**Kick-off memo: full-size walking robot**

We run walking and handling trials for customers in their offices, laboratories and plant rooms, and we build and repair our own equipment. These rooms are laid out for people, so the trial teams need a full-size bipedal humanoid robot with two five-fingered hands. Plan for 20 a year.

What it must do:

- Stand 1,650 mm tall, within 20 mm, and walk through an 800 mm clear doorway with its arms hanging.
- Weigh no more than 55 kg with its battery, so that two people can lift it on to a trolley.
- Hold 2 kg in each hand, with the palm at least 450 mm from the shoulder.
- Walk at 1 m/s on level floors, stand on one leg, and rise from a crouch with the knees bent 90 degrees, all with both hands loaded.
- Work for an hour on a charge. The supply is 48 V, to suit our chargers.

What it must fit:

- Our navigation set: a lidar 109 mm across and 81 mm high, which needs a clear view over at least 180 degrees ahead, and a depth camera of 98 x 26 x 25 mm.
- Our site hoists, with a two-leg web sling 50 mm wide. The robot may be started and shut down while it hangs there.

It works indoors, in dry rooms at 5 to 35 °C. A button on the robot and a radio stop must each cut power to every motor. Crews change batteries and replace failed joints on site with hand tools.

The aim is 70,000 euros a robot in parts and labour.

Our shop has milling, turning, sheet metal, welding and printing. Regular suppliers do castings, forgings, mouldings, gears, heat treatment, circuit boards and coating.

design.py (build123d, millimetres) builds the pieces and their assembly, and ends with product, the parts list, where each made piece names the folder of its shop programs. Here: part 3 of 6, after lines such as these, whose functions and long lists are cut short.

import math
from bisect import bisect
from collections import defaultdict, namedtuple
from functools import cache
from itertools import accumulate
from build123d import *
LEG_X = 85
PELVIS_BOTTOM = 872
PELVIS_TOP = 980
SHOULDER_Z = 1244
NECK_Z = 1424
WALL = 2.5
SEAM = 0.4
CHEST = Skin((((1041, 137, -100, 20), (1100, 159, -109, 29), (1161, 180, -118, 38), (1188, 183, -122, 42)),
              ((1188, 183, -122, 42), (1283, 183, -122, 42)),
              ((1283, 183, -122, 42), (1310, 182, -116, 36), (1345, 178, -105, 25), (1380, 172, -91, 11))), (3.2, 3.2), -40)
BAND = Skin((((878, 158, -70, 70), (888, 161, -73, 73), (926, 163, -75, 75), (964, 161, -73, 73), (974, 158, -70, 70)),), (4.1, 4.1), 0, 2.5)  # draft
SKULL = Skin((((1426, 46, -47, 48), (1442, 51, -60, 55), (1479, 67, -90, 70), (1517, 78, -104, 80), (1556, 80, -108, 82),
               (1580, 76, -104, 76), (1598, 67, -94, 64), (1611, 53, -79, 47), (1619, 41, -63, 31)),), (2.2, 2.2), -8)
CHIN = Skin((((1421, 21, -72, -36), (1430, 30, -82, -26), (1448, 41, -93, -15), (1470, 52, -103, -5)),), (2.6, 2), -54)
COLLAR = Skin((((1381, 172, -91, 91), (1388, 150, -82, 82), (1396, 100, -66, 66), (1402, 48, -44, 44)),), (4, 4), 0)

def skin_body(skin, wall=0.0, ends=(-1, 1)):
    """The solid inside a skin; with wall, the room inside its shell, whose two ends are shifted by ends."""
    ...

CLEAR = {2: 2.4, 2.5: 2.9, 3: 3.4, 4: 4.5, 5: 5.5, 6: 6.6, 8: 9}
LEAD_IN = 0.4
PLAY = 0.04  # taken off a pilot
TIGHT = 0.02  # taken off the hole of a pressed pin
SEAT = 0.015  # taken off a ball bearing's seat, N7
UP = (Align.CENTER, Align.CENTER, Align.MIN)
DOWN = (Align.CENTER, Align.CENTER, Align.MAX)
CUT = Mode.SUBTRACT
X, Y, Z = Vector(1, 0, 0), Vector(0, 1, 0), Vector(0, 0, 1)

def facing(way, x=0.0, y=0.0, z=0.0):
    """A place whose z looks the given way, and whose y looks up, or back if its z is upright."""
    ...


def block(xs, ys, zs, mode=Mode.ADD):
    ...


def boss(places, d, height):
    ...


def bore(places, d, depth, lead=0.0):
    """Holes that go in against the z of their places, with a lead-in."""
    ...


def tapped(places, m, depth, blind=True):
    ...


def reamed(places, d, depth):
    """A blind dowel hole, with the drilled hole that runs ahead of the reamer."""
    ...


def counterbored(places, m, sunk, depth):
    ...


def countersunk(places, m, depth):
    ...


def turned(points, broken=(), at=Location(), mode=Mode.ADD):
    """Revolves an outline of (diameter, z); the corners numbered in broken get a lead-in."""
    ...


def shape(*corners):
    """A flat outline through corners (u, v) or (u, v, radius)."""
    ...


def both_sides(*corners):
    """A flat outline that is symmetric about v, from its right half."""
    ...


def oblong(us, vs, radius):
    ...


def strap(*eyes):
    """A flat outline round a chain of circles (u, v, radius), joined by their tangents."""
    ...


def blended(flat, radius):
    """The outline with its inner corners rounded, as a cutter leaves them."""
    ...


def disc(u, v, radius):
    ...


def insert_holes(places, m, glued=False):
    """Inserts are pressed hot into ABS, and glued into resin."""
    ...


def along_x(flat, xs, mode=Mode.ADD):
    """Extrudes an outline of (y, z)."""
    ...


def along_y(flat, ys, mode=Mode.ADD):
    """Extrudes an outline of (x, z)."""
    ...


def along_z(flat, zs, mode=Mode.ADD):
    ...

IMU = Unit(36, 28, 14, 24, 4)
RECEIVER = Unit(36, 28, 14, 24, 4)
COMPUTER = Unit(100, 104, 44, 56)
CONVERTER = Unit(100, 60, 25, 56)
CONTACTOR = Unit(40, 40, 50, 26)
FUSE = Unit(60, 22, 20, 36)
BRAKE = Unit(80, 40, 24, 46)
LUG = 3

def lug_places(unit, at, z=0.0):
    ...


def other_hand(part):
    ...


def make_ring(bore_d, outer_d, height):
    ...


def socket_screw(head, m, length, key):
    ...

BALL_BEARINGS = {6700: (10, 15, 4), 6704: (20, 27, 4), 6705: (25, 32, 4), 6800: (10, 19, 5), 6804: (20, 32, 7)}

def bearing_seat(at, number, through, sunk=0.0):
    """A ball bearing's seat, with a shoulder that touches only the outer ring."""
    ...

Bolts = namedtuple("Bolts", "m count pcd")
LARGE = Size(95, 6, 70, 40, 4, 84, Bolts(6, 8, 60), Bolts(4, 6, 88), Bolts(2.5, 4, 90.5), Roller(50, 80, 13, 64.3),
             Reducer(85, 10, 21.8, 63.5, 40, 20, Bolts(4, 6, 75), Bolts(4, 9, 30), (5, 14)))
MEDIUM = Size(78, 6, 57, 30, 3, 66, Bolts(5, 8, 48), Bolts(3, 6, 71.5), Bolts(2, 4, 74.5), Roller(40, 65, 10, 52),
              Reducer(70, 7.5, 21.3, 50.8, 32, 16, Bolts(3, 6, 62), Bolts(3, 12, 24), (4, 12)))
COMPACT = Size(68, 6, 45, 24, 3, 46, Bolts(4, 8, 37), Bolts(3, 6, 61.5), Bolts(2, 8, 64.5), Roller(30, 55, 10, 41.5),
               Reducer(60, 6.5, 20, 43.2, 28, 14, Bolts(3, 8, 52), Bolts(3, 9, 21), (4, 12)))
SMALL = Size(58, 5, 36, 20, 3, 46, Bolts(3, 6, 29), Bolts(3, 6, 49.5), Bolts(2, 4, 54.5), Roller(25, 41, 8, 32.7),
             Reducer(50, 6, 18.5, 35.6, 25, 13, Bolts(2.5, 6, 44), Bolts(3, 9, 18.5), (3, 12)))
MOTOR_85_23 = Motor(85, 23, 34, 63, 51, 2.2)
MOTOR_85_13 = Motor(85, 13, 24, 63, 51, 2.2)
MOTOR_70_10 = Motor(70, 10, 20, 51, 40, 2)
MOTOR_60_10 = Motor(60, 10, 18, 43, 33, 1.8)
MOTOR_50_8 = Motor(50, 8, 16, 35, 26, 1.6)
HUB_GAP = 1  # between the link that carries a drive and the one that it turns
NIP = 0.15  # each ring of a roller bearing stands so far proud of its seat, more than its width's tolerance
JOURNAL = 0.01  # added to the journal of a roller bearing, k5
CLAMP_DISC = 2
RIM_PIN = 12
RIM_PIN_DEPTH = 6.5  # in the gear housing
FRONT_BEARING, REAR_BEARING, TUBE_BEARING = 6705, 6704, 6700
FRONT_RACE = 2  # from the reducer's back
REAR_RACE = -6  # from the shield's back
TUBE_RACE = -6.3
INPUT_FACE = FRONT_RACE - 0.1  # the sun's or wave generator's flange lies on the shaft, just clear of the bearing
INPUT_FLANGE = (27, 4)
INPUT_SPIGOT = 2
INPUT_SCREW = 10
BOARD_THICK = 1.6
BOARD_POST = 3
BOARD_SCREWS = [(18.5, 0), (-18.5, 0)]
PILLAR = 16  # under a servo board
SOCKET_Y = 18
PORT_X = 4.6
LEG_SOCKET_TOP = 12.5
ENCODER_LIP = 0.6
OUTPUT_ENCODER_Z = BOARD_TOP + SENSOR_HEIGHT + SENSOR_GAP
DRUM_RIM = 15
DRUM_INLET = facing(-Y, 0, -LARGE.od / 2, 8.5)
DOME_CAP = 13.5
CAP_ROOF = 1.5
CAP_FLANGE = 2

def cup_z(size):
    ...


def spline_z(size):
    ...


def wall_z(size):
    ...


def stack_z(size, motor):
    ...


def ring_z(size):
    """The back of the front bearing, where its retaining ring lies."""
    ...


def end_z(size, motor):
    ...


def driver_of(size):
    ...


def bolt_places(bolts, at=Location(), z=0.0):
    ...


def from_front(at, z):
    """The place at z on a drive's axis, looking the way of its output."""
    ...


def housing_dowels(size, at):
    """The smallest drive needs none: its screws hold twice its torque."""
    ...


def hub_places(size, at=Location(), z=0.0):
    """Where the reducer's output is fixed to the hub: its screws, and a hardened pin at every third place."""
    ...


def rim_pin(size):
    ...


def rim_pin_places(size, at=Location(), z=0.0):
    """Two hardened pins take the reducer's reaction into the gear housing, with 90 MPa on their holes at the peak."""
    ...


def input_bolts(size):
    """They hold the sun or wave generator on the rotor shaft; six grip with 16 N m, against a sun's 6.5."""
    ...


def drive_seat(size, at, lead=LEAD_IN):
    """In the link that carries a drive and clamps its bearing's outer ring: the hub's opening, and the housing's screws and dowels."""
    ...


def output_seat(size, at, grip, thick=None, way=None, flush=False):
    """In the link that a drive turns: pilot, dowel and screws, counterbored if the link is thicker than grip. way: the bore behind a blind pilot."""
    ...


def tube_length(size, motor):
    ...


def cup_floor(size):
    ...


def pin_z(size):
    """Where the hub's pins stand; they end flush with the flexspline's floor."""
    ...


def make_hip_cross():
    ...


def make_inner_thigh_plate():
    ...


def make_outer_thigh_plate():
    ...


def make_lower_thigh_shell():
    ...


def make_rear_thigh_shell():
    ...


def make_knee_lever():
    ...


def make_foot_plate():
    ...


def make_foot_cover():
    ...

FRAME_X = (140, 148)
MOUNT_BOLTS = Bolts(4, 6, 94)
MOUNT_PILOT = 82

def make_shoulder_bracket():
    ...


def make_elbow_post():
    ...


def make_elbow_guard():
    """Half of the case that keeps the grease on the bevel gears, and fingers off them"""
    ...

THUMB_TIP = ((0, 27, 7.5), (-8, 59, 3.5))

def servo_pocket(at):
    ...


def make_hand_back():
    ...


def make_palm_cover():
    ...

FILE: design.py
def make_thumb():
    """A sleeve over its servo, in the servo's coordinates."""
    with BuildPart() as thumb:
        along_x(strap((0, 4, 7.5), *THUMB_TIP), (-6, 6))
        fillet([e for face in thumb.faces().filter_by(Axis.X) for e in face.edges()], 2)
        block((-9, 9), (-9, 9), (-9, 6.5), CUT)
        servo_pocket(Location())
    return thumb.part


# ---------------------------------------------------------------- pelvis, in the robot's own coordinates
PELVIS_PLATE = 6
PELVIS_FLOOR = PELVIS_BOTTOM + PELVIS_PLATE
PELVIS_ROOF = PELVIS_TOP - PELVIS_PLATE
PELVIS_HALF = (150, 64)
FLOOR_HALF = 162
WEB_Y = (40.5, 48.5)
WEB_SCREWS = [(x, side * sum(WEB_Y) / 2) for side in (1, -1) for x in (-134, -45, 45, 134)]
WAIST_AT = facing(-Z, z=PELVIS_ROOF)
LID_SCREWS = [Pos(0, y) for y in (-26, 26)]
LID_HEIGHT = 7
EYE_BOLTS = [(x, y) for x in (-170, 170) for y in (-54, 54)]
CORNER_SCREWS = WEB_SCREWS[4::3]  # their heads stand under the floor; the yokes swing under the others
BAND_SCREWS = [(x, -57) for x in (-70, 70)]
WEB_UNIT_Z = 896
AERIAL_X = -22
PELVIS_INLET_Y = 56
HALF_TURN = Rot(0, 0, 180)


def lid_seat(at):
    bore(at, 42, PELVIS_PLATE)
    tapped([at * screw for screw in LID_SCREWS], 3, PELVIS_PLATE, blind=False)


def make_pelvis_floor():
    x, y = FLOOR_HALF, PELVIS_HALF[1]
    with BuildPart() as plate:
        along_z(oblong((-x, x), (-y, y), 40), (PELVIS_BOTTOM, PELVIS_FLOOR))
        for side in (-1, 1):
            drive_seat(MEDIUM, Pos(side * LEG_X, 0, PELVIS_FLOOR))
        lid_seat(facing(-Z, z=PELVIS_BOTTOM))
        countersunk([facing(-Z, *at, PELVIS_BOTTOM) for at in WEB_SCREWS if at not in CORNER_SCREWS], 5, PELVIS_PLATE)
        bore([Pos(*at, PELVIS_FLOOR) for at in CORNER_SCREWS], CLEAR[5], PELVIS_PLATE)
        bore(Pos(AERIAL_X, -WEB_Y[1] - 8, PELVIS_FLOOR), 7, PELVIS_PLATE)
    return plate.part


def make_pelvis_roof():
    x, y = PELVIS_HALF
    with BuildPart() as plate:
        along_z(both_sides((180, -y, 9), (180, -42, 9), (x, -42, 10), (x, 42, 10), (180, 42, 9), (180, y, 9)), (PELVIS_ROOF, PELVIS_TOP))
        drive_seat(MEDIUM, WAIST_AT)
        for side in (-1, 1):
            lid_seat(Pos(side * LEG_X, 0, PELVIS_TOP))
            along_z(oblong(sorted((side * 110, side * 145)), (-37, 37), 9), (PELVIS_ROOF, PELVIS_TOP - 2), CUT)
            countersunk([Pos(x, side * y, PELVIS_TOP) for x, y in BAND_SCREWS], 4, PELVIS_PLATE)
        bore([Pos(*at, PELVIS_TOP) for at in WEB_SCREWS], CLEAR[5], PELVIS_PLATE)
        tapped([Pos(*at, PELVIS_TOP) for at in EYE_BOLTS], 6, PELVIS_PLATE, blind=False)
        along_z(oblong((-24, 24), (PELVIS_INLET_Y - 6, 80), 6), (PELVIS_ROOF, PELVIS_TOP), CUT)
    return plate.part


def make_pelvis_web():
    with BuildPart() as web:
        block((-141, 141), WEB_Y, (PELVIS_FLOOR, PELVIS_ROOF))
        for xs, low in (((-126, -53), 10), ((-37, 37), 36), ((53, 126), 10)):
            along_y(oblong(xs, (PELVIS_FLOOR + low, PELVIS_ROOF - 8), 10), WEB_Y, CUT)
        tapped([facing(way, *at, z) for way, z in ((Z, PELVIS_ROOF), (-Z, PELVIS_FLOOR)) for at in WEB_SCREWS[:4]], 5, 12)
        tapped(lug_places(IMU, facing(Y, 0, WEB_Y[1], WEB_UNIT_Z)), 4, 8, blind=False)
    return web.part


BAND_RIM = -1
BAND_EDGES = (PELVIS_FLOOR + 0.6, PELVIS_ROOF - 0.6)


def make_pelvis_band():
    with BuildPart() as band:
        add(skin_body(BAND))
        add(skin_body(BAND, WALL), mode=CUT)
        block((-200, 200), (-100, BAND_RIM), BAND_EDGES, Mode.INTERSECT)
    return band.part


def make_band_bracket():
    with BuildPart() as bracket:
        along_z(both_sides((28, -66), (28, -50), (82, -50), (82, -90)), (PELVIS_ROOF - 30, PELVIS_ROOF))
        add(skin_body(BAND, WALL + 0.2), mode=Mode.INTERSECT)
        insert_holes([Pos(*at, PELVIS_ROOF) for at in BAND_SCREWS], 4)
    return bracket.part


def make_pelvis_lid():
    with BuildPart() as lid:
        turned([(44, 0), (62, 0), (62, LID_HEIGHT - 1.5), (59, LID_HEIGHT), (0, LID_HEIGHT), (0, LID_HEIGHT - 1.5), (44, LID_HEIGHT - 1.5)])
        countersunk([Pos(0, 0, LID_HEIGHT) * at for at in LID_SCREWS], 3, LID_HEIGHT)
    return lid.part


def make_eye_bolt():
    with BuildPart() as bolt:
        turned([(0, -PELVIS_PLATE), (6, -PELVIS_PLATE), (6, 0), (14, 0), (12, 4), (0, 4)])
        with Locations(facing(Y, z=14)):
            Torus(10.5, 2.2)
    return bolt.part


def make_boxed_unit(unit, fins=0):
    with BuildPart() as case:
        along_z(oblong((-unit.width / 2, unit.width / 2), (-unit.height / 2, unit.height / 2), 4), (0, unit.depth))
        along_z(strap((-unit.lug, 0, 6), (unit.lug, 0, 6)), (0, LUG))
        bore(lug_places(unit, Location(), LUG), CLEAR[unit.m], LUG)
        if fins:
            with Locations((0, 0, unit.depth)), GridLocations(8, 0, fins, 1):
                Box(5, unit.height, 8, align=DOWN, mode=CUT)
    return case.part


def make_stop_receiver():
    with BuildPart() as case:
        add(make_boxed_unit(RECEIVER))
        block((AERIAL_X - 4, 0), (-14, -8), (4, 12))
        boss(facing(-Y, AERIAL_X, -14, 8), 4.5, 42)
    return case.part


# ---------------------------------------------------------------- torso
WAIST_FACE = PELVIS_TOP + HUB_GAP
BASE = (1030, 1038)
BASE_FLOOR = 1.5
OUTLET_Y = 67.5  # the leads leave the torso behind the battery: the thin ones by a grommet, each trunk by a strain relief
OUTLET_GROMMET = 18
TRUNK_X = 27
RELIEF = (15.9, 14.3)  # its hole, and the hole's two flats
RELIEF_HEAD = 8
DECK = (1325, 1331)
FRAME_Y = 54
FRAME_MID = sum(FRAME_X) / 2
WAIST_SCREWS = [(x, y) for x in (-52, 52) for y in (-26, 26)] + [(-112, 0), (112, 0)]
FRAME_SCREWS = (-42, -20, 20, 42)
TRAY = 3
TRAY_Z = (1150, 1320)
TRAY_SCREWS = (1162, 1308)
LOOP_X = (140, 156)
LOOP_SCREWS = (-66, 66)
COWL_X = 183
COWL_Y = 57.5
COWL_SCREWS = [(y, z) for y in (-42, 42) for z in (1176, 1296)]
FLANK_SCREWS = [(y, 1140) for y in (-44, 44)]
CHEST_RIM = -58
CHEST_TOP = CHEST.stretches[-1][-1][0]
CHEST_BOTTOM = CHEST.stretches[0][0][0]
SHELL_GAP = 0.7
UPPER_BRACKET_SCREWS = [(x, -67) for x in (-80, 80)]
LOWER_BRACKET_SCREWS = [(x, -74) for x in (-70, 70)]
PANEL_SCREWS = [(x, -90) for x in (-40, 40)]
THROAT_BACK = -76
THROAT_SCREWS = [facing(Y, x, THROAT_BACK, DECK[1] + 6) for x in (-34, 34)]
SPEAKER_AT = facing(Y, 0, THROAT_BACK, 1350)
SPEAKER = (40, 5.5)
COLLAR_SCREWS = [(90, y) for y in (-30, 30)]
BATTERY = (220, 120, 85)
BATTERY_Y = -2
BATTERY_LUG = (118, 42, 5)
BATTERY_SCREWS, BATTERY_STUDS = ([(side * BATTERY_LUG[0], BATTERY_Y + way * BATTERY_LUG[1]) for side in (-1, 1)] for way in (-1, 1))
COMPUTERS = [facing(-Y, x, -FRAME_Y - TRAY, 1235) * Rot(0, 0, 90) for x in (-62, 62)]
CONTACTORS = [facing(-Y, x, FRAME_Y, 1192) for x in (-40, 40)]
CONVERTER_AT = facing(-Y, 0, FRAME_Y, 1272)
FUSE_AT = facing(Y, 0, -FRAME_Y, 1184)
BRAKE_AT = facing(Y, 0, FRAME_Y + TRAY, 1297)
FANS = [facing(Y, x, FRAME_Y + TRAY, 1235) for x in (-102, 102)]
FAN = (60, 15, 50)
FAN_SCREWS = [Pos(x, y) for x in (-FAN[2] / 2, FAN[2] / 2) for y in (-FAN[2] / 2, FAN[2] / 2)]
POWER_BOARD = (136, 92)
POWER_BOARD_AT = facing(Y, 0, FRAME_Y + TRAY, 1198)
POWER_BOARD_SCREWS = [(x, y) for x in (-63, 63) for y in (-41, 41)]
STANDOFF = 6
# The power board's sockets; one that both sides have is given for the left, and the right one is its mirror image.
POWER_PORTS = {"battery": (-9, 12), "leg": (-32, -31), "arm": (-56, -31), "yaw": (-14, -33), "coil": (-63, 8), "fan": (-63, 28), "computer": (-20, 39),
               "converter": (-42, 39), "brake": (42, 39), "neck": (32, 29), "stop": (0, 39), "waist": (0, -27), "pelvis": (0, -39)}
BACK_FITTINGS = STOP_AT, POWER_AT, CHARGE_AT = [facing(Y, 0, -CHEST.stretches[1][0][2], z) for z in (1262, 1231, 1204)]
GASKET = 0.85  # as squeezed
VENTS = [(side * 102, 1235 + 11 * k) for side in (-1, 1) for k in range(-2, 3)]


def make_waist_bracket():
    with BuildPart() as bracket:
        along_y(both_sides((41, WAIST_FACE), (41, 994, 6), (80, 996), (146, 1024), (146, BASE[0])), (-34, 34))
        for side in (-1, 1):
            along_y(shape((side * 67, 1003, 3.5), (side * 78, 1003, 3.5), (side * 92, 1022, 3.5), (side * 67, 1022, 3.5)), (-36, 36), CUT)
            for way in (-1, 1):
                block(sorted((side * 62, side * 150)), sorted((way * 8, way * 40)), (WAIST_FACE, BASE[0]), CUT)
        along_z(oblong((-37, 37), (-30.5, 30.5), 12), (WAIST_FACE + 8, BASE[0]), CUT)
        along_z(oblong((-57, 57), (-18, 18), 9), (999, BASE[0]), CUT)
        output_seat(MEDIUM, WAIST_AT, 8, way=14)
        tapped([Pos(*at, BASE[0]) for at in WAIST_SCREWS], 6, 10)
    return bracket.part


def relief_outline(gap=0.0):
    d, flats = (size + 2 * gap for size in RELIEF)
    with BuildSketch() as flat:
        Circle(d / 2)
        Rectangle(d, flats, mode=Mode.INTERSECT)
        fillet(flat.vertices().filter_by(lambda v: abs(v.Y) > 1), 5.5 + gap)
    return flat.sketch


def make_strain_relief():
    """Its two halves close round the trunk; its barb snaps behind the floor."""
    with BuildPart() as bush:
        along_z(relief_outline(1.5), (0, RELIEF_HEAD))
        along_z(relief_outline(-0.1), (-BASE_FLOOR - 0.1, 0))
        loft([Plane.XY.offset(-BASE_FLOOR - 0.1) * relief_outline(0.5), Plane.XY.offset(-12) * relief_outline(-0.9)])
        bore(Pos(0, 0, RELIEF_HEAD), 9.2, RELIEF_HEAD + 12, 1.5)
    return bush.part


def make_torso_base():
    with BuildPart() as plate:
        along_z(both_sides((62, -96, 60), (118, -84, 30), (FRAME_X[1], -58, 6), (FRAME_X[1], 58, 6), (118, 84, 30), (62, 96, 60)), BASE)
        along_z(oblong((-38, 38), (-29, 29), 10) + disc(0, OUTLET_Y, OUTLET_GROMMET / 2) + [Pos(x, OUTLET_Y) * relief_outline() for x in (-TRUNK_X, TRUNK_X)], BASE, CUT)
        for xs, ys in (((62, 104), (-64, 64)), ((112, 136), (8, 32)), ((112, 136), (-32, -8)), ((-56, 56), (38, 81))):
            along_z(oblong(xs, ys, 9) + HALF_TURN * oblong(xs, ys, 9), (BASE[0] + BASE_FLOOR, BASE[1]), CUT)
        block((-9, 9), (25, 40), (BASE[0] + BASE_FLOOR, BASE[1]), CUT)  # the waist drive's lead passes under the battery
        countersunk([Pos(*at, BASE[1]) for at in WAIST_SCREWS], 6, 8)
        bore([facing(-Z, side * FRAME_MID, y, BASE[0]) for side in (-1, 1) for y in FRAME_SCREWS], CLEAR[4], 8)
        spots = PANEL_SCREWS + [(x, side * y) for x, y in LOWER_BRACKET_SCREWS for side in (-1, 1)]
        countersunk([facing(-Z, *at, BASE[0]) for at in spots], 4, 8)
        tapped([Pos(*at, BASE[1]) for at in BATTERY_SCREWS + BATTERY_STUDS], 5, 8, blind=False)
    return plate.part


def make_torso_side():
    with BuildPart() as plate:
        block(FRAME_X, (-FRAME_Y, FRAME_Y), (BASE[1], DECK[0]))
        along_x(oblong((-36, 36), (1058, 1186), 12), FRAME_X, CUT)
        shoulder = facing(X, FRAME_X[1], 0, SHOULDER_Z)
        bore(shoulder, MOUNT_PILOT, 8, LEAD_IN)
        tapped(bolt_places(MOUNT_BOLTS, shoulder), 4, 8, blind=False)
        tapped([facing(X, FRAME_X[1], *at) for at in COWL_SCREWS + FLANK_SCREWS], 3, 8, blind=False)
        tapped([facing(way, FRAME_MID, y, z) for way, z in ((Z, DECK[0]), (-Z, BASE[1])) for y in FRAME_SCREWS], 4, 12)
        tapped([facing(Y * side, FRAME_MID, side * FRAME_Y, z) for side in (-1, 1) for z in TRAY_SCREWS], 4, 10)
    return plate.part


def make_deck():
    with BuildPart() as plate:
        along_z(oblong((-LOOP_X[1], LOOP_X[1]), (-74, 74), 8), DECK)
        for side in (-1, 1):
            along_z(oblong(sorted((side * 30, side * 82)), (-57, 57), 10) + oblong(sorted((side * 98, side * 135)), (-57, 57), 10), DECK, CUT)
            countersunk([Pos(side * FRAME_MID, y, DECK[1]) for y in FRAME_SCREWS], 4, 6)
            bore([Pos(side * sum(LOOP_X) / 2, y, DECK[1]) for y in LOOP_SCREWS], CLEAR[6], 6)
            tapped([Pos(side * x, y, DECK[1]) for x, y in COLLAR_SCREWS], 3, 6, blind=False)
            tapped([Pos(x, side * y, DECK[1]) for x, y in UPPER_BRACKET_SCREWS], 4, 6, blind=False)
        bore([Pos(*at, DECK[1]) for at in NECK_SERVO_HOLES], CLEAR[2.5], 6)
        bore([Pos(*at, DECK[1]) for at in NECK_STAND_SCREWS], CLEAR[4], 6)
        tapped([NECK_BOARD_AT * Pos(*at) for at in BOARD_SCREWS], 2, 6, blind=False)
    return plate.part


def make_lifting_loop():
    with BuildPart() as loop:
        along_x(both_sides((90, DECK[1]), (80, 1384, 20), (42, 1424, 30)), LOOP_X)
        along_x(both_sides((58, 1391, 4), (37, 1412, 16)), LOOP_X, CUT)
        along_x(both_sides((58, DECK[1] + 6, 9), (58, 1354, 4), (75, 1354, 9), (71, 1380, 9)), (LOOP_X[0], LOOP_X[1] - 1.5), CUT)
        tapped([facing(-Z, sum(LOOP_X) / 2, y, DECK[1]) for y in LOOP_SCREWS], 6, 16)
    return loop.part


def tray(ys, openings, holes):
    """A shear panel between the torso's sides."""
    with BuildPart() as sheet:
        along_y(oblong((-FRAME_X[1], FRAME_X[1]), TRAY_Z, 3) - openings, ys)
        bore([facing(Y, side * FRAME_MID, ys[1], z) for side in (-1, 1) for z in TRAY_SCREWS], 4.3, TRAY)
        tapped([at for spots in holes for at in spots], 3, TRAY, blind=False)
    return sheet.part


def make_front_tray():
    windows = oblong((-102, -22), (1197, 1273), 8) + oblong((22, 102), (1197, 1273), 8) + oblong((-20, 20), (1292, 1310), 8)
    windows += [oblong(xs, (1172, 1298), 8) for xs in ((-134, -110), (110, 134))]
    return tray((-FRAME_Y - TRAY, -FRAME_Y), windows, [lug_places(FUSE, FUSE_AT), *[lug_places(COMPUTER, at) for at in COMPUTERS]])


def make_rear_tray():
    windows = disc(-102, 1235, 28) + disc(102, 1235, 28) + [oblong(xs, zs, 8) for xs in ((-132, -76), (76, 132)) for zs in ((1160, 1196), (1274, 1310))]
    units = [(CONVERTER, CONVERTER_AT), (BRAKE, BRAKE_AT), *[(CONTACTOR, at) for at in CONTACTORS]]
    return tray((FRAME_Y, FRAME_Y + TRAY), windows, [*[lug_places(*unit) for unit in units], [fan * at for fan in FANS for at in FAN_SCREWS],
                                                     [POWER_BOARD_AT * Pos(*at) for at in POWER_BOARD_SCREWS]])


def make_power_board():
    with BuildPart() as board:
        along_z(oblong((-POWER_BOARD[0] / 2, POWER_BOARD[0] / 2), (-POWER_BOARD[1] / 2, POWER_BOARD[1] / 2), 2), (0, BOARD_THICK))
        with Locations(*POWER_BOARD_SCREWS):
            Hole(1.6)
    return board.part


def make_battery():
    """It slides in from the front: its rear lugs are forks that go under the heads of two studs."""
    (x, y, z), (u, v, lug) = BATTERY, BATTERY_LUG
    with BuildPart() as pack:
        Box(x, y, z, align=UP)
        fillet(pack.edges().filter_by(Axis.Z), 6)
        for side in (-1, 1):
            along_z(strap((-u, side * v, 8), (u, side * v, 8)), (0, lug))
        for side in (-1, 1):
            along_z(strap((side * u, v, 3.1), (side * u, v + 9, 3.6)), (0, lug), CUT)
            bore(Pos(side * u, -v, lug), CLEAR[5], lug)
        block((-20, 20), (-36, -20), (z, z + 10))  # its keyed socket
    return pack.part


def make_battery_stud():
    shoulder = BATTERY_LUG[2] + 0.1
    return socket_screw([(5, 0), (6, 0), (6, shoulder), (10, shoulder), (10, shoulder + 4.5)], 5, 8, 3)


def make_fan():
    side, depth, _ = FAN
    with BuildPart() as fan:
        along_z(oblong((-side / 2, side / 2), (-side / 2, side / 2), 4) - disc(0, 0, 28.5), (0, depth))
        Cylinder(14.5, depth - 1, align=UP)
        with PolarLocations(21, 4):
            Box(18, 3, 2, align=UP)
        with Locations((0, 0, 8.5)), PolarLocations(20, 7):
            Box(14, 12, 1, rotation=(40, 0, 0))
        bore([at * Pos(0, 0, depth) for at in FAN_SCREWS], 3.6, depth)
    return fan.part


def make_stop_button():
    with BuildPart() as button:
        turned([(0, -34), (15.5, -34), (15.5, -10), (16, -10), (16, GASKET), (20, GASKET), (20, 5), (13, 5), (13, 13), (30, 13), (30, 22), (22, 27), (0, 27)])
    return button.part


def make_power_button():
    with BuildPart() as button:
        turned([(0, -26), (15, -26), (15, -15), (16, -15), (16, GASKET), (18, GASKET), (17, GASKET + 2), (12, GASKET + 2), (12, GASKET + 2.3), (0, GASKET + 2.3)])
    return button.part


def make_charging_socket():
    """Its contacts are sunk, since the battery stands behind them."""
    with BuildPart() as socket:
        turned([(0, -13), (12, -13), (12, -9), (16, -9), (16, GASKET), (19, GASKET), (19, GASKET + 2), (16, GASKET + 2), (16, 8), (13, 8), (13, 0), (11, 0), (11, 7), (0, 7)])
        bore([Pos(x, 1, 7) for x in (-3, 3)], 2.4, 9)
    return socket.part


def panel_outline(gap):
    return both_sides((88 + gap, CHEST_BOTTOM - 20), (59 + gap, 1188 + gap, 32 + gap))


def throat_outline(gap):
    return both_sides((52 + gap, CHEST_TOP + 20), (45 + gap, 1317 - gap, 9 + gap))


def shoulder_notch(side):
    return shape((side * 138, 1400), (side * 138, 1323, 6), (side * 200, 1298), (side * 200, 1400))


def torso_shell(openings):
    with BuildPart() as shell:
        add(skin_body(CHEST))
        add(skin_body(CHEST, WALL), mode=CUT)
        block((-200, 200), (CHEST_RIM, 100), (1000, 1400), CUT)
        along_y(openings + shoulder_notch(1) + shoulder_notch(-1), (-140, -50), CUT)
    return shell.part


def chest_openings():
    return panel_outline(SHELL_GAP) + throat_outline(SHELL_GAP)


def back_openings():
    """Holes for the two buttons and the charging socket, and the fans' slots"""
    return Sketch() + [disc(0, at.position.Z, 8.25) for at in BACK_FITTINGS] + [strap((x - 22, z, 3.2), (x + 22, z, 3.2)) for x, z in VENTS]


def make_chest_shell():
    return torso_shell(chest_openings())


def make_back_shell():
    """Formed over the chest's tool."""
    return torso_shell(back_openings())


def chest_room():
    return skin_body(CHEST, WALL + 0.1, (-4, 1))


def make_upper_shell_bracket():
    with BuildPart() as bracket:
        along_z(both_sides((54, THROAT_BACK), (54, -130), (104, -130), (104, -60)), (DECK[1], DECK[1] + 14))
        add(chest_room(), mode=Mode.INTERSECT)
        counterbored([Pos(*at, DECK[1] + 14) for at in UPPER_BRACKET_SCREWS], 4, 7.5, 14)
        counterbored([at * Pos(0, 0, 16) for at in THROAT_SCREWS], 3, 8, 16)
    return bracket.part


def make_lower_shell_bracket():
    with BuildPart() as bracket:
        along_z(both_sides((88, -84), (88, -130), (108, -130), (108, -64), (38, -64), (38, -77)), (BASE[1], BASE[1] + 24))
        add(chest_room(), mode=Mode.INTERSECT)
        insert_holes([facing(-Z, *at, BASE[1]) for at in LOWER_BRACKET_SCREWS], 4)
    return bracket.part


def make_chest_panel():
    with BuildPart() as ribs:
        for x, _ in PANEL_SCREWS:
            along_x(shape((-84.5, BASE[1]), (-84.5, 1052), (-116, 1170), (-130, 1170), (-130, BASE[1])), (x - 5, x + 5))
        add(skin_body(CHEST, WALL / 2, (-4, 1)), mode=Mode.INTERSECT)
    with BuildPart() as panel:
        add(skin_body(CHEST))
        add(skin_body(CHEST, WALL), mode=CUT)
        along_y(panel_outline(0), (-140, -70), Mode.INTERSECT)
        add(ribs.part)
        insert_holes([facing(-Z, *at, BASE[1]) for at in PANEL_SCREWS], 4, glued=True)
    return panel.part


def make_throat_insert():
    with BuildPart() as throat:
        along_y(throat_outline(0), (-140, THROAT_BACK))
        add(skin_body(CHEST), mode=Mode.INTERSECT)
        along_y(throat_outline(-4), (-140, THROAT_BACK - 8), CUT)
        bore(SPEAKER_AT, SPEAKER[0] + 0.3, SPEAKER[1])
        bore(SPEAKER_AT, 5, 9)
        for k in range(8):  # the grille's petals
            along_y(Pos(0, SPEAKER_AT.position.Z) * Rot(0, 0, 45 * k) * strap((7.5, 0, 1.5), (15, 0, 3.2)), (THROAT_BACK - 9, THROAT_BACK), CUT)
        insert_holes(THROAT_SCREWS, 3)
    return throat.part

def make_speaker():
    with BuildPart() as speaker:
        turned([(0, 0), (20, 0), (22, -2), (SPEAKER[0], -3), (SPEAKER[0], -SPEAKER[1]), (37, -SPEAKER[1]), (14, -4), (0, -4.6)])
    return speaker.part


def make_collar_half():
    """The collar is printed in two halves"""
    with BuildPart() as hollow:
        add(Pos(0, 0, -3) * skin_body(COLLAR))
        along_z(oblong((-30, 128), (-70, 70), 20), (1370, 1410), Mode.INTERSECT)
        along_z(oblong((-42, 42), (-83, 83), 24), (1370, 1410), CUT)
    with BuildPart() as collar:
        add(skin_body(COLLAR))
        block((SEAM / 2, LOOP_X[0] - 0.5), (-100, 100), (1370, 1410), Mode.INTERSECT)
        add(hollow.part, mode=CUT)
        bore(Pos(0, 0, 1410), 78, 40)
        along_z(oblong((-39.5, 39.5), (-80, 80), 22), (1383.5, 1410), CUT)  # chin and nape dip in here
        boss([Pos(*at, DECK[1]) for at in COLLAR_SCREWS], 12, 64.5)
        for x, y in COLLAR_SCREWS:
            along_z(strap((x - 12, y, 8), (x + 12, y, 8)), (1390, 1394))
            along_z(strap((x - 11, y, 6), (x + 11, y, 6)), (1392.5, 1410), CUT)  # the dimples
        counterbored([Pos(*at, 1400) for at in COLLAR_SCREWS], 3, 1400 - DECK[1] - 5, 1400 - DECK[1])
        x, y = UPPER_BRACKET_SCREWS[1]
        bore([Pos(x, side * y, 1410) for side in (-1, 1)], 9, 40)  # the shells' screws go in here
    return collar.part


def side_cover_bosses(spots, height):
    at = [facing(X, FRAME_X[1], *spot) for spot in spots]
    boss(at, 10, height)
    counterbored([one * Pos(0, 0, 40) for one in at], 3, 36, 40)


def make_shoulder_cowl():
    inner, low = FRAME_X[1], 1160
    with BuildPart() as cowl:
        along_y(shape((LOOP_X[1] + 0.5, 1317), (LOOP_X[1] + 0.5, 1374), (174, 1368), (COWL_X, 1335), (COWL_X, 1306.5)), (-90, 90))
        along_z(shape((inner, -98), (COWL_X, -COWL_Y), (COWL_X, COWL_Y), (inner, 98)), (1300, 1380), Mode.INTERSECT)
        along_x(both_sides((95, 1300), (88, 1331), (62, 1378)), (inner, COWL_X), Mode.INTERSECT)
        along_z(shape((inner, -COWL_Y), (COWL_X, -COWL_Y, 4), (COWL_X, COWL_Y, 4), (inner, COWL_Y)), (low, 1318))
        along_y(shape((inner, low - 1), (inner, 1372), (172, 1365), (COWL_X - WALL, 1334), (COWL_X - WALL, low - 1)), (WALL - COWL_Y, COWL_Y - WALL), CUT)
        bore(facing(X, COWL_X, 0, SHOULDER_Z), 86, WALL)
        side_cover_bosses(COWL_SCREWS, COWL_X - inner - 1)
    return cowl.part


def make_flank_cover():
    inner, top = FRAME_X[1], 1160 - SEAM
    with BuildPart() as cover:
        along_y(shape((inner, 1090), (162, 1094, 4), (180, top), (inner, top)), (-COWL_Y, COWL_Y))
        along_y(shape((inner, 1093), (160, 1096.5), (177.5, top), (inner, top)), (WALL - COWL_Y, COWL_Y - WALL), CUT)
        for y, z in FLANK_SCREWS:
            block((inner, inner + 4), sorted((y * 0.85, y * 1.27)), (z - 7, z + 7))
        counterbored([facing(X, inner + 40, *spot) for spot in FLANK_SCREWS], 3, 36, 40)
    return cover.part


# ---------------------------------------------------------------- neck and head
NECK_SERVO = (28.5, 46.5, 34)
NECK_SERVO_HOLES = [(x, y) for x in (-11, 11) for y in (-32, 8)]
HORN = 2.5
HORN_BOLTS = Bolts(2, 4, 16)
HORN_TOP = DECK[1] + NECK_SERVO[2] + HORN
NECK_PITCH_AT = facing(X, -NECK_SERVO[2] / 2, 0, NECK_Z)
NECK_UPRIGHT = (-NECK_SERVO[2] / 2 - 6, -NECK_SERVO[2] / 2)
NECK_SHELL_SCREWS = [Pos(sum(NECK_UPRIGHT) / 2, y, NECK_Z + 13) for y in (-4.5, 4.5)]
NECK_ROLLER = SMALL.roller
NECK_RACE = (HORN_TOP + 2, HORN_TOP + 2 + NECK_ROLLER.width)
NECK_FOOT = HORN_TOP + 18
NECK_RING = (54, 2)
NECK_RING_BOLTS = Bolts(3, 4, 47.5)
NECK_STAND_SCREWS = [(x, y) for x in (-20.5, 20.5) for y in (-7, 7)]
NECK_BOARD_AT = Pos(0, 50, DECK[1]) * HALF_TURN
IDLER_BEARING = 6800
IDLER = (NECK_UPRIGHT[0] - 6.5, NECK_UPRIGHT[0] - 0.5)
IDLER_SCREW, IDLER_DOWEL = ((sum(IDLER) / 2, y) for y in (9.8, -2))
NECK_BALL = 43
HEAD_ARM = (NECK_SERVO[2] / 2 + HORN, NECK_SERVO[2] / 2 + HORN + 4)
HEAD_TRAY = (1468, 1476)
HEAD_SCREWS = [(-5, 19), (11, 19)]
JAW_SCREWS = [(x, 14) for x in (-38, 38)]
TRAY_BACK = 51
HELMET_SCREWS = [facing(Y, x, TRAY_BACK, HEAD_TRAY[0] + 4.6) for x in (-12, 12)]
LIDAR = (109, 81)
LIDAR_Y = -42
LIDAR_BOLTS = Bolts(4, 4, 80)
LIDAR_WINDOW = (22, 63)
BROW = 1559
NAPE_TOP = BROW - 2
CAMERA = (98, 26, 25)
CAMERA_AT = facing(-Y, 0, -113, 1590)
CROWN = (-16, 1637)


def make_neck_servo():
    wide, long, high = NECK_SERVO
    with BuildPart() as case:
        along_z(oblong((-wide / 2, wide / 2), (11.25 - long, 11.25), 2), (0, high))
        bore(Pos(0, 0, high), 8 + PLAY, 6)
        bore([facing(-Z, *at) for at in NECK_SERVO_HOLES], 2.5, 6)
    return case.part


def make_neck_servo_horn():
    high = NECK_SERVO[2]
    with BuildPart() as horn:
        turned([(0, high - 6), (8, high - 6), (8, high + 0.2), (20.5, high + 0.2), (20.5, high + HORN), (8 - PLAY, high + HORN), (8 - PLAY, high + HORN + 2), (0, high + HORN + 2)], broken=(6,))
        bore(bolt_places(HORN_BOLTS, z=high + HORN), 2, HORN)
    return horn.part


def horn_seat(at, thick=4):
    bore(at, 8.02, thick)
    bore(bolt_places(HORN_BOLTS, at), CLEAR[2], thick)


def make_neck_stand():
    """Bridges the yaw servo and holds the bearing that carries the head"""
    top, seat = NECK_RACE[1] - NIP, NECK_ROLLER.od - SEAT
    with BuildPart() as stand:
        turned([(0, DECK[1]), (NECK_RING[0], DECK[1]), (NECK_RING[0], top), (seat, top), (seat, NECK_RACE[0]), (36, NECK_RACE[0]), (36, HORN_TOP - 1), (0, HORN_TOP - 1)], broken=(3,))
        legs = shape((16, -12), (30, -12), (30, 12), (16, 12))
        along_z(disc(0, 0, 40) - legs - HALF_TURN * legs, (DECK[1], HORN_TOP - 1), CUT)
        tapped([facing(-Z, *at, DECK[1]) for at in NECK_STAND_SCREWS], 4, 10)
        tapped(bolt_places(NECK_RING_BOLTS, z=top), 3, 7.5)
    return stand.part


def make_neck_ring():
    """Clamps the bearing's outer ring"""
    with BuildPart() as ring:
        add(make_ring(36, *NECK_RING))
        bore(bolt_places(NECK_RING_BOLTS, z=NECK_RING[1]), 3.2, NECK_RING[1])
    return ring.part


def make_neck_bracket():
    """Its foot stands in the yaw bearing, and its stub in the idler's; the servos' horns only turn it and the head"""
    top, journal, stub = NECK_RACE[1], NECK_ROLLER.d + JOURNAL, BALL_BEARINGS[IDLER_BEARING][0]
    with BuildPart() as bracket:
        turned([(0, HORN_TOP), (journal, HORN_TOP), (journal, top), (29, top), (29, NECK_FOOT), (0, NECK_FOOT)], broken=(1,))
        block((NECK_UPRIGHT[0], 0), (-14.5, 14.5), (top + 6, NECK_FOOT))
        block((NECK_UPRIGHT[0], -9), (-14.5, 14.5), (top + 6, top + 10.5))
        block(NECK_UPRIGHT, (-14.5, 14.5), (top + 6, NECK_Z + 13))
        turned([(0, 0), (12.5, 0), (12.5, 0.5), (stub, 0.5), (stub, 5.5), (0, 5.5)], (4,), facing(-X, NECK_UPRIGHT[0], 0, NECK_Z))
        horn_seat(Pos(0, 0, NECK_FOOT), NECK_FOOT - HORN_TOP)
        counterbored([from_front(NECK_PITCH_AT, -6) * Pos(*at) for at in NECK_SERVO_HOLES], 2.5, 2.7, 6)
        tapped(NECK_SHELL_SCREWS, 3, 8)
    return bracket.part


def make_head_idler():
    """The head's second arm"""
    with BuildPart() as arm:
        along_x(blended(disc(0, NECK_Z, 12.5) + shape((-7, NECK_Z), (7, NECK_Z), (7, HEAD_TRAY[0] - 18), (13, HEAD_TRAY[0] - 11), (13, HEAD_TRAY[0]), (-7, HEAD_TRAY[0])), 5.5), IDLER)
        bearing_seat(facing(X, IDLER[1], 0, NECK_Z), IDLER_BEARING, 6)
        tapped(Pos(*IDLER_SCREW, HEAD_TRAY[0]), 3, 9)
        reamed(Pos(*IDLER_DOWEL, HEAD_TRAY[0]), 3 - TIGHT, 4)
    return arm.part


def make_neck_shell():
    with BuildPart() as shell:
        with Locations((0, 0, NECK_Z)):
            Sphere(NECK_BALL)
            Sphere(NECK_BALL - 2, mode=CUT)
        block((-50, 50), (-50, 50), (NECK_Z - 25, NECK_Z + 19.5), Mode.INTERSECT)
        along_z(disc(0, 0, 39.3) & shape((NECK_UPRIGHT[0], -40), (-15, -40), (-15, 40), (NECK_UPRIGHT[0], 40)), (NECK_Z + 13, NECK_Z + 16))
        bore([at * Pos(0, 0, 3) for at in NECK_SHELL_SCREWS], CLEAR[3], 3)
    return shell.part


def make_head_bracket():
    under = HEAD_TRAY[0] - 7
    with BuildPart() as bracket:
        along_x(blended(disc(0, NECK_Z, 12) + shape((-7, NECK_Z), (7, NECK_Z), (7, under), (13, under), (13, HEAD_TRAY[0]), (-7, HEAD_TRAY[0])), 5.5), HEAD_ARM)
        along_z(shape((HEAD_ARM[1], -7), (HEAD_ARM[1], 15, 4), (15, 25, 4), (-11, 25, 5), (-11, -7, 5)), (under, HEAD_TRAY[0]))
        horn_seat(facing(X, HEAD_ARM[1], 0, NECK_Z))
        tapped([Pos(*at, HEAD_TRAY[0]) for at in HEAD_SCREWS], 4, 7, blind=False)
    return bracket.part


def make_lidar_tray():
    low, high = HEAD_TRAY
    with BuildPart() as plate:
        along_z(blended(disc(0, LIDAR_Y, 60) + both_sides((50, -20), (46, 20, 10), (25, TRAY_BACK, 8)), 6), HEAD_TRAY)
        along_z(disc(0, LIDAR_Y, 60) & both_sides((70, -120), (70, -20)), (high, high + 8))
        for side in (-1, 1):
            along_z(oblong(sorted((side * 55.5, side * 66)), (LIDAR_Y - 8, LIDAR_Y + 8), 2), (low, high + 17))
        bore(Pos(0, LIDAR_Y, high + 17), LIDAR[0] + 0.4, 17)
        countersunk(bolt_places(LIDAR_BOLTS, facing(-Z, 0, LIDAR_Y, low)), 4, 8)
        tapped(HELMET_SCREWS, 3, 7.5)
        bore([Pos(*at, high) for at in HEAD_SCREWS + JAW_SCREWS], CLEAR[4], 8)
        bore(Pos(*IDLER_SCREW, high), CLEAR[3], 8)
        bore(Pos(*IDLER_DOWEL, high), 3 + TIGHT, 8)
        bore(Pos(0, LIDAR_Y, high), 66, 8)
        bore(Pos(0, 35, high), 14, 8)  # the cables' way
    return plate.part


def make_lidar():
    (d, height), (low, high) = LIDAR, LIDAR_WINDOW
    with BuildPart() as case:
        turned([(0, 0), (d, 0), (d, low), (d - 6, low), (d - 6, high), (d, high), (d, height - 2), (d - 4, height), (0, height)])
        bore(bolt_places(LIDAR_BOLTS, facing(-Z)), 4, 10)
    return case.part


def make_lidar_window():
    with BuildPart() as window:
        along_z(disc(0, 0, LIDAR[0] / 2 - 0.3) - disc(0, 0, LIDAR[0] / 2 - 3), LIDAR_WINDOW)
    return window.part


def stadium(width, height):
    return strap((-(width - height) / 2, 0, height / 2), ((width - height) / 2, 0, height / 2))


def make_depth_camera():
    with BuildPart() as case:
        along_z(stadium(*CAMERA[:2]), (-CAMERA[2], 0))
        chamfer(case.edges().group_by(Axis.Z)[-1], 1)
        block((-50, -41), (-4.2, 4.2), (-13.8, -11.2), CUT)  # USB-C socket
    return case.part


def make_camera_plug():
    with BuildPart() as plug:
        along_x(oblong((-6, 6), (-16, -9), 2), (-80, -CAMERA[0] / 2))
        block((-CAMERA[0] / 2, -42), (-4.2, 4.2), (-13.8, -11.2))
    return plug.part


def make_microphone_disc():
    with BuildPart() as case:
        turned([(0, -4), (30, -4), (30, 0), (82, 0), (80, 6), (74, 8), (0, 8)])
    return case.part


@cache
def head_shell():
    (y, top), eyes = CROWN, Pos(0, CAMERA_AT.position.Z)
    front = CAMERA_AT.position.Y
    with BuildPart() as shelf:
        block((-22, 22), (TRAY_BACK, 90), (HEAD_TRAY[0] + SEAM, HEAD_TRAY[1]))
        block((-22, 22), (TRAY_BACK - 8, 90), (HEAD_TRAY[1], HEAD_TRAY[1] + 8))
        add(skin_body(SKULL, WALL / 2), mode=Mode.INTERSECT)
    with BuildPart() as helmet:
        add(skin_body(SKULL))
        turned([(0, 1600), (97, 1600), (90, top - 6), (84, top), (0, top)], at=Pos(0, y))
        along_y(eyes * stadium(CAMERA[0] + 10, CAMERA[1] + 10), (front, -40))
        add(skin_body(SKULL, WALL, (-1, -3)), mode=CUT)
        turned([(0, 1595), (90, 1595), (83, top - 8), (78, top - 3), (30.3, top - 3), (30.3, top), (0, top)], at=Pos(0, y), mode=CUT)
        along_y(eyes * stadium(CAMERA[0] + 5, CAMERA[1] + 5), (front + 1, front + CAMERA[2] + 2))
        along_y(eyes * stadium(CAMERA[0] + 0.4, CAMERA[1] + 0.4), (front, front + CAMERA[2]), CUT)
        along_x(strap((-44, eyes.position.Y, 4), (-30, eyes.position.Y, 4)), (-90, -55), CUT)  # the camera's lead goes in here
        block((-70, -45), (front + 8.7, front + 16.3), (1583.7, 1596.3), CUT)
        along_x(shape((-130, BROW + 2), (-14, NAPE_TOP), (-14, HEAD_TRAY[0] + SEAM), (100, HEAD_TRAY[0] + SEAM), (100, 1400), (-130, 1400)), (-90, 90), CUT)
        add(shelf.part)
        counterbored([at * Pos(0, 0, 30) for at in HELMET_SCREWS], 3, 26, 30)
    return helmet.part


def make_helmet():
    with BuildPart() as helmet:
        add(head_shell())
        block((-90, 90), (-130, 100), (1400, NAPE_TOP), CUT)
    return helmet.part


def make_nape_shell():
    """The back of the head, with a lip that is glued into the helmet"""
    with BuildPart() as lip:
        add(skin_body(SKULL, WALL + 0.1))
        block((-90, 90), (-8, 100), (NAPE_TOP, NAPE_TOP + 5), Mode.INTERSECT)
    with BuildPart() as ledge:
        add(skin_body(SKULL, WALL / 2))
        block((-90, 90), (-8, 100), (NAPE_TOP - 5, NAPE_TOP), Mode.INTERSECT)
        add(lip.part)
        add(skin_body(SKULL, WALL + 1.6), mode=CUT)
    with BuildPart() as nape:
        add(head_shell())
        block((-90, 90), (-130, 100), (NAPE_TOP, 1700), CUT)
        add(ledge.part)
    return nape.part


def make_jaw():
    top = HEAD_TRAY[0]
    with BuildPart() as lugs:
        for x, y in JAW_SCREWS:
            along_z(strap((x, y, 5.5), (2 * x, y, 5.5)), (top - 9, top))
        add(skin_body(SKULL, WALL / 2), mode=Mode.INTERSECT)
    with BuildPart() as jaw:
        add(skin_body(SKULL))
        add(skin_body(CHIN))
        add(skin_body(SKULL, WALL, (-8, -3)), mode=CUT)
        block((-90, 90), (-130, 100), (top, 1700), CUT)
        add(lugs.part)
        with Locations((0, 0, NECK_Z)):
            Sphere(NECK_BALL + 1, mode=CUT)
        insert_holes([Pos(*at, top) for at in JAW_SCREWS], 4, glued=True)
    return jaw.part


# ---------------------------------------------------------------- pieces that the right side has mirrored
def make_right_hip_cross():
    return other_hand(make_hip_cross())


def make_right_inner_thigh_plate():
    return other_hand(make_inner_thigh_plate())


def make_right_outer_thigh_plate():
    return other_hand(make_outer_thigh_plate())


def make_right_knee_lever():
    return other_hand(make_knee_lever())


def make_right_lower_thigh_shell():
    return other_hand(make_lower_thigh_shell())


def make_right_rear_thigh_shell():
    return other_hand(make_rear_thigh_shell())


def make_right_foot_plate():
    return other_hand(make_foot_plate())


def make_right_foot_cover():
    return other_hand(make_foot_cover())


def make_right_shoulder_bracket():
    return other_hand(make_shoulder_bracket())


def make_right_elbow_post():
    return other_hand(make_elbow_post())


def make_right_elbow_guard():
    return other_hand(make_elbow_guard())


def make_right_hand_back():
    return other_hand(make_hand_back())


def make_right_palm_cover():
    return other_hand(make_palm_cover())


# ---------------------------------------------------------------- where every copy sits, and when it goes in
places = defaultdict(list)
bodies = defaultdict(list, pelvis=[])
joins, joints, loops, couples, drives, cables = [], [], [], [], [], []
ports = {}


class Bench:
    """The steps that build one group. Places are given for the left side; side = -1 mirrors them."""

    def __init__(self, name, side=1):
        self.name, self.side, self.steps = name, side, []

    def point(self, at, offset=(0, 0, 0)):
        x, y, z = (at * Pos(*offset)).position
        return [round(self.side * x, 4), round(y, 4), round(z, 4)]

    def way(self, at, way=Z):
        x, y, z = (at * Pos(*way)).position - at.position
        return [round(self.side * x, 9), round(y, 9), round(z, 9)]

    def handed(self, piece):
        return f"{'Left' if self.side > 0 else 'Right'} {piece}"

    def half_turn(self, axis):
        """Turns a piece that serves both sides round for the right one."""
        return Rot(*(axis * (180 if self.side < 0 else 0)))

    def on_side(self, side):
        twin = Bench(self.name, side)
        twin.steps = self.steps
        return twin

    def place(self, piece, body, at):
        across = Vector(self.way(at, X)) * self.side
        places[piece].append(Plane(self.point(at), x_dir=across, z_dir=self.way(at)).location)
        bodies[body].append(f"{piece}-{len(places[piece])}")
        return bodies[body][-1]

    def step(self, names, at, way, travel):
        self.steps.append({"put": names, "from": self.way(at, way), "travel": travel})

    def put(self, piece, body, at, way=Z, travel=120, join=None):
        """Puts in one copy, or several alike, from a way of their own; join is (copy, how)."""
        ats = at if isinstance(at, list) else [at]
        names = [self.place(piece, body, one) for one in ats]
        self.step(names, ats[0], way, travel)
        joins.extend([name, *join] for name in names if join)
        return names[0]

    def screws(self, m, length, body, at, kind="Cap", aside=None):
        """Class 12.9, countersunk ones 10.9; all go in with threadlocker. aside: the way to their holes' line, where it is shut."""
        self.put(f"{kind} screw M{m}x{length}", body, at, travel=length + 10)
        if aside:
            step = self.steps[-1]
            step["path"] = [list(Vector(step.pop("from")) * step.pop("travel")), list(aside)]

    def inserts(self, m, body, at, host, how="press"):
        self.put(f"Insert M{m}", body, at, travel=10, join=(host, how))

    def pin(self, d, length, body, at, *hosts):
        """A pin pressed in along z, with its middle at `at`; the hands' small ones are knurled."""
        name = self.put(f"{'Hardened pin' if d > 3 else 'Knurled pin'} {d}x{length}", body, at * Pos(0, 0, -length / 2), travel=length + 5)
        joins.extend([name, host, "press"] for host in hosts)

    def unit(self, at, way, *parts, travel=120):
        """The (piece, body) parts of one bought unit."""
        names = [self.place(piece, body, at) for piece, body in parts]
        self.step(names, at, way, travel)
        return names

    def bearing(self, name, at, way, outer, inner, travel=120):
        """outer and inner: each ring's body, and the copy that it is pressed to, if any."""
        names = self.unit(at, way, (f"{name} outer ring", outer[0]), (f"{name} inner ring", inner[0]), travel=travel)
        joins.extend([name, seat, "press"] for name, (_, seat) in zip(names, (outer, inner)) if seat)
        return names

    def take(self, group, at, way, travel=150):
        self.steps.append({"group": group.name, "steps": group.steps})
        self.step([f"@{group.name}"], at, way, travel)

    def hinge(self, name, on, moves, at, axis=Z, **more):
        joints.append({"name": name, "type": "hinge", "on": on, "moves": moves, "at": self.point(at), "axis": [self.side * v for v in self.way(at, axis)], **more})

    def loop(self, first, second, at, axis=X, **more):
        loops.append({"between": [first, second], "at": self.point(at), "axis": self.way(at, axis), **more})

    def cable(self, d, *runs):
        """Lays a cable through the spots of its runs; at each it heads from the last spot to the next, unless a line is given."""
        spots, through = [spot for stretch in runs for spot in stretch], []
        for k, (body, point, line) in enumerate(spots):
            way = sum(((b[1] - a[1]).normalized() for a, b in zip(spots[max(k - 1, 0):], spots[max(k, 1):k + 2])), Vector())
            way = line * way.dot(line) if line else way
            through.append([body, self.point(Pos(point)), self.way(Location(), way.normalized())])
        cables.append({"d": d, "finish": "black rubber", "through": through})


def run(body, at, *points, line=None):
    """Spots that a cable passes on one body."""
    return [(body, (at * Pos(*point)).position, line and (at * Pos(line)).position - at.position) for point in points]


# Torques in N m and speeds in degrees a second: the motor's, times the ratio and its efficiency, or the reducer's limit.
Drive = namedtuple("Drive", "size motor ratio cap rated peak speed")
HIP_DRIVE = Drive(LARGE, MOTOR_85_23, 25, "Drum cap", 55, 150, 380)
KNEE_DRIVE = HIP_DRIVE._replace(cap="Spool cap")
ANKLE_DRIVE = Drive(LARGE, MOTOR_85_13, 25, "Spool cap", 32, 89, 540)
ROLL_DRIVE = Drive(LARGE, MOTOR_85_13, -100, "Drum cap", 67, 157, 144)
MEDIUM_DRIVE = Drive(MEDIUM, MOTOR_70_10, -100, "Dome cap 78", 40, 82, 210)
TILT_DRIVE = Drive(COMPACT, MOTOR_60_10, -100, "Dome cap 68", 31, 70, 240)
SMALL_DRIVE = Drive(SMALL, MOTOR_50_8, -100, "Dome cap 58", 7.8, 28, 300)
ELBOW_DRIVE = SMALL_DRIVE._replace(cap=None, rated=6.5, peak=15, speed=240)  # its current is limited, to spare the bevel teeth


def build_reducer(unit, drive, at, fixed, moving, turn):
    """A drive's front half; gives its hub and the reducer's slow part."""
    size, gear = drive.size, drive.size.reducer
    output, spline = at * Rot(0, 0, turn), at * Pos(0, 0, spline_z(size))
    cup = output * Pos(0, 0, cup_z(size))
    housing = unit.put(f"Gear housing {size.od}", fixed, at)
    for spot in housing_dowels(size, from_front(at, NIP + 4)):
        unit.put(f"Dowel {size.dowel}x8", fixed, spot, travel=10, join=(housing, "press"))
    unit.put(f"Hardened pin {rim_pin(size)}x{RIM_PIN}", fixed, rim_pin_places(size, spline, -RIM_PIN_DEPTH), travel=20, join=(housing, "press"))
    _, race = unit.bearing(f"Roller bearing {size.roller.d}", at, -Z, (fixed, housing), (moving, None))
    hub = unit.put(f"Output hub {size.od}", moving, output, -Z, join=(race, "press"))
    unit.put("Hardened pin {}x{}".format(*gear.pin), moving, hub_places(size, output, pin_z(size))[1], join=(hub, "press"))
    unit.put(f"Clamp disc {size.od}", moving, cup * Pos(0, 0, -CLAMP_DISC))
    if drive.ratio > 0:
        unit.put("Planet carrier", moving, cup)
        unit.screws(gear.hub.m, 12, moving, hub_places(size, cup, 2)[0])
        unit.put("Ring gear", fixed, spline)
        return hub, unit.put("Planet stages", moving, cup)  # planets and first carrier turn at speeds of their own
    slow = unit.put(f"Flexspline {gear.od}", moving, cup)
    unit.screws(gear.hub.m, 2 * gear.hub.m + 6, moving, hub_places(size, cup, cup_floor(size))[0])
    unit.put(f"Circular spline {gear.od}", fixed, spline)
    return hub, slow


def build_motor(unit, drive, at, fixed, moving, rotor, frame):
    """The rotor in its housing, slid over the cable tube; gives its shaft, the reducer's fast part and the magnets."""
    size, motor, bolts = drive.size, drive.motor, input_bolts(drive.size)
    rear, spindle = Bench(f"{unit.name} motor", unit.side), Bench(rotor, unit.side)
    wall, end = at * Pos(0, 0, wall_z(size)), at * Pos(0, 0, end_z(size, motor))
    shaft = spindle.put(f"Rotor shaft {frame}", rotor, at)
    spindle.put("Shaft seal", rotor, wall * Pos(0, 0, INPUT_FACE + INPUT_SPIGOT + 0.5), -Z, 20, (shaft, "press"))
    magnets = spindle.put(f"Rotor {frame}", rotor, at * Pos(0, 0, stack_z(size, motor) - 2), join=(shaft, "glue"))
    spindle.bearing(f"Bearing {REAR_BEARING}", end * Pos(0, 0, REAR_RACE), Z, (fixed, None), (rotor, shaft), 20)
    spindle.bearing(f"Bearing {TUBE_BEARING}", end * Pos(0, 0, TUBE_RACE), Z, (rotor, shaft), (moving, None), 20)
    case = rear.put(f"Motor housing {frame}", fixed, at)
    rear.bearing(f"Bearing {FRONT_BEARING}", wall * Pos(0, 0, FRONT_RACE), Z, (fixed, case), (rotor, shaft))
    rear.put("Retaining ring", fixed, at * Pos(0, 0, ring_z(size)), travel=50, join=(case, "snap"))
    rear.take(spindle, at, Z)  # the inner ring is backed through the wall's opening
    fast = rear.put("Sun gear" if drive.ratio > 0 else f"Wave generator {size.reducer.od}", rotor, at * Pos(0, 0, spline_z(size)), -Z, 30)
    rear.screws(bolts.m, INPUT_SCREW, rotor, bolt_places(bolts, from_front(wall, INPUT_FACE - INPUT_FLANGE[1])))
    unit.take(rear, at, Z)
    return shaft, fast, magnets


def fit_servo_board(bench, body, at):
    bench.put("Board pillar", body, [at * Pos(*spot) for spot in BOARD_SCREWS], travel=30)
    bench.put("Servo board", body, at * Pos(0, 0, PILLAR), travel=30)
    bench.screws(2, 6, body, [at * Pos(*spot, PILLAR + BOARD_THICK) for spot in BOARD_SCREWS])


def close_drive(unit, drive, at, end, fixed, moving, hub, tube, lead):
    """Board, output encoder, plugs and cap. lead: "through" if it passes the hollow shaft, "last" if the bus ends here."""
    size, board, driver = drive.size, end * Pos(0, 0, BOARD_POST), Bench(f"{unit.name} board", unit.side)
    card, port, top = ("Leg driver board", "Leg socket", LEG_SOCKET_TOP) if size == LARGE else ("Driver board", "Twin socket", DOME_CAP)
    mouth = end * Pos(0, SOCKET_Y, top)
    socket = driver.put(port, fixed, mouth, join=(driver.put(card, fixed, board), "solder"))
    unit.take(driver, board, Z)
    unit.put("Output encoder ring 10", moving, end * Pos(0, 0, OUTPUT_ENCODER_Z), join=(tube, "press"))
    if drive.cap == "Spool cap":  # its lead stands still in the turning tube
        unit.put("Mouth bush", moving, at * Pos(0, 0, tube_length(size, drive.motor) + ENCODER_LIP), travel=20, join=(tube, "press"))
        unit.put("Mouth bush", moving, from_front(at, -2), travel=20, join=(hub, "press"))
    if size == LARGE:
        unit.put("Leg plug", fixed, mouth, travel=30, join=(socket, "snap"))
    if drive.cap:
        unit.screws(2, 6, fixed, [board * Pos(*spot, BOARD_THICK) for spot in driver_of(size).screws])
        cap = unit.put(drive.cap, fixed, end)
        grip, length = (DRUM_RIM, 25) if drive.cap == "Drum cap" else (CAP_FLANGE, 10)
        unit.screws(size.cap.m, length, fixed, bolt_places(size.cap, end, grip))
        if drive.cap == "Drum cap":
            unit.put("Cable bush", fixed, end * DRUM_INLET * Pos(0, 0, -6), travel=20, join=(cap, "press"))
        elif size != LARGE:
            unit.put("Grommet 10" if lead == "through" else "Blind grommet", fixed, end * Pos(0, 0, DOME_CAP - CAP_ROOF), travel=20)
    if size != LARGE:
        for x, piece in ((-PORT_X, "Drive plug"), (PORT_X, "Terminator plug" if lead == "last" else "Drive plug")):
            unit.put(piece, fixed, mouth * Pos(x, 0), travel=30, join=(socket, "snap"))
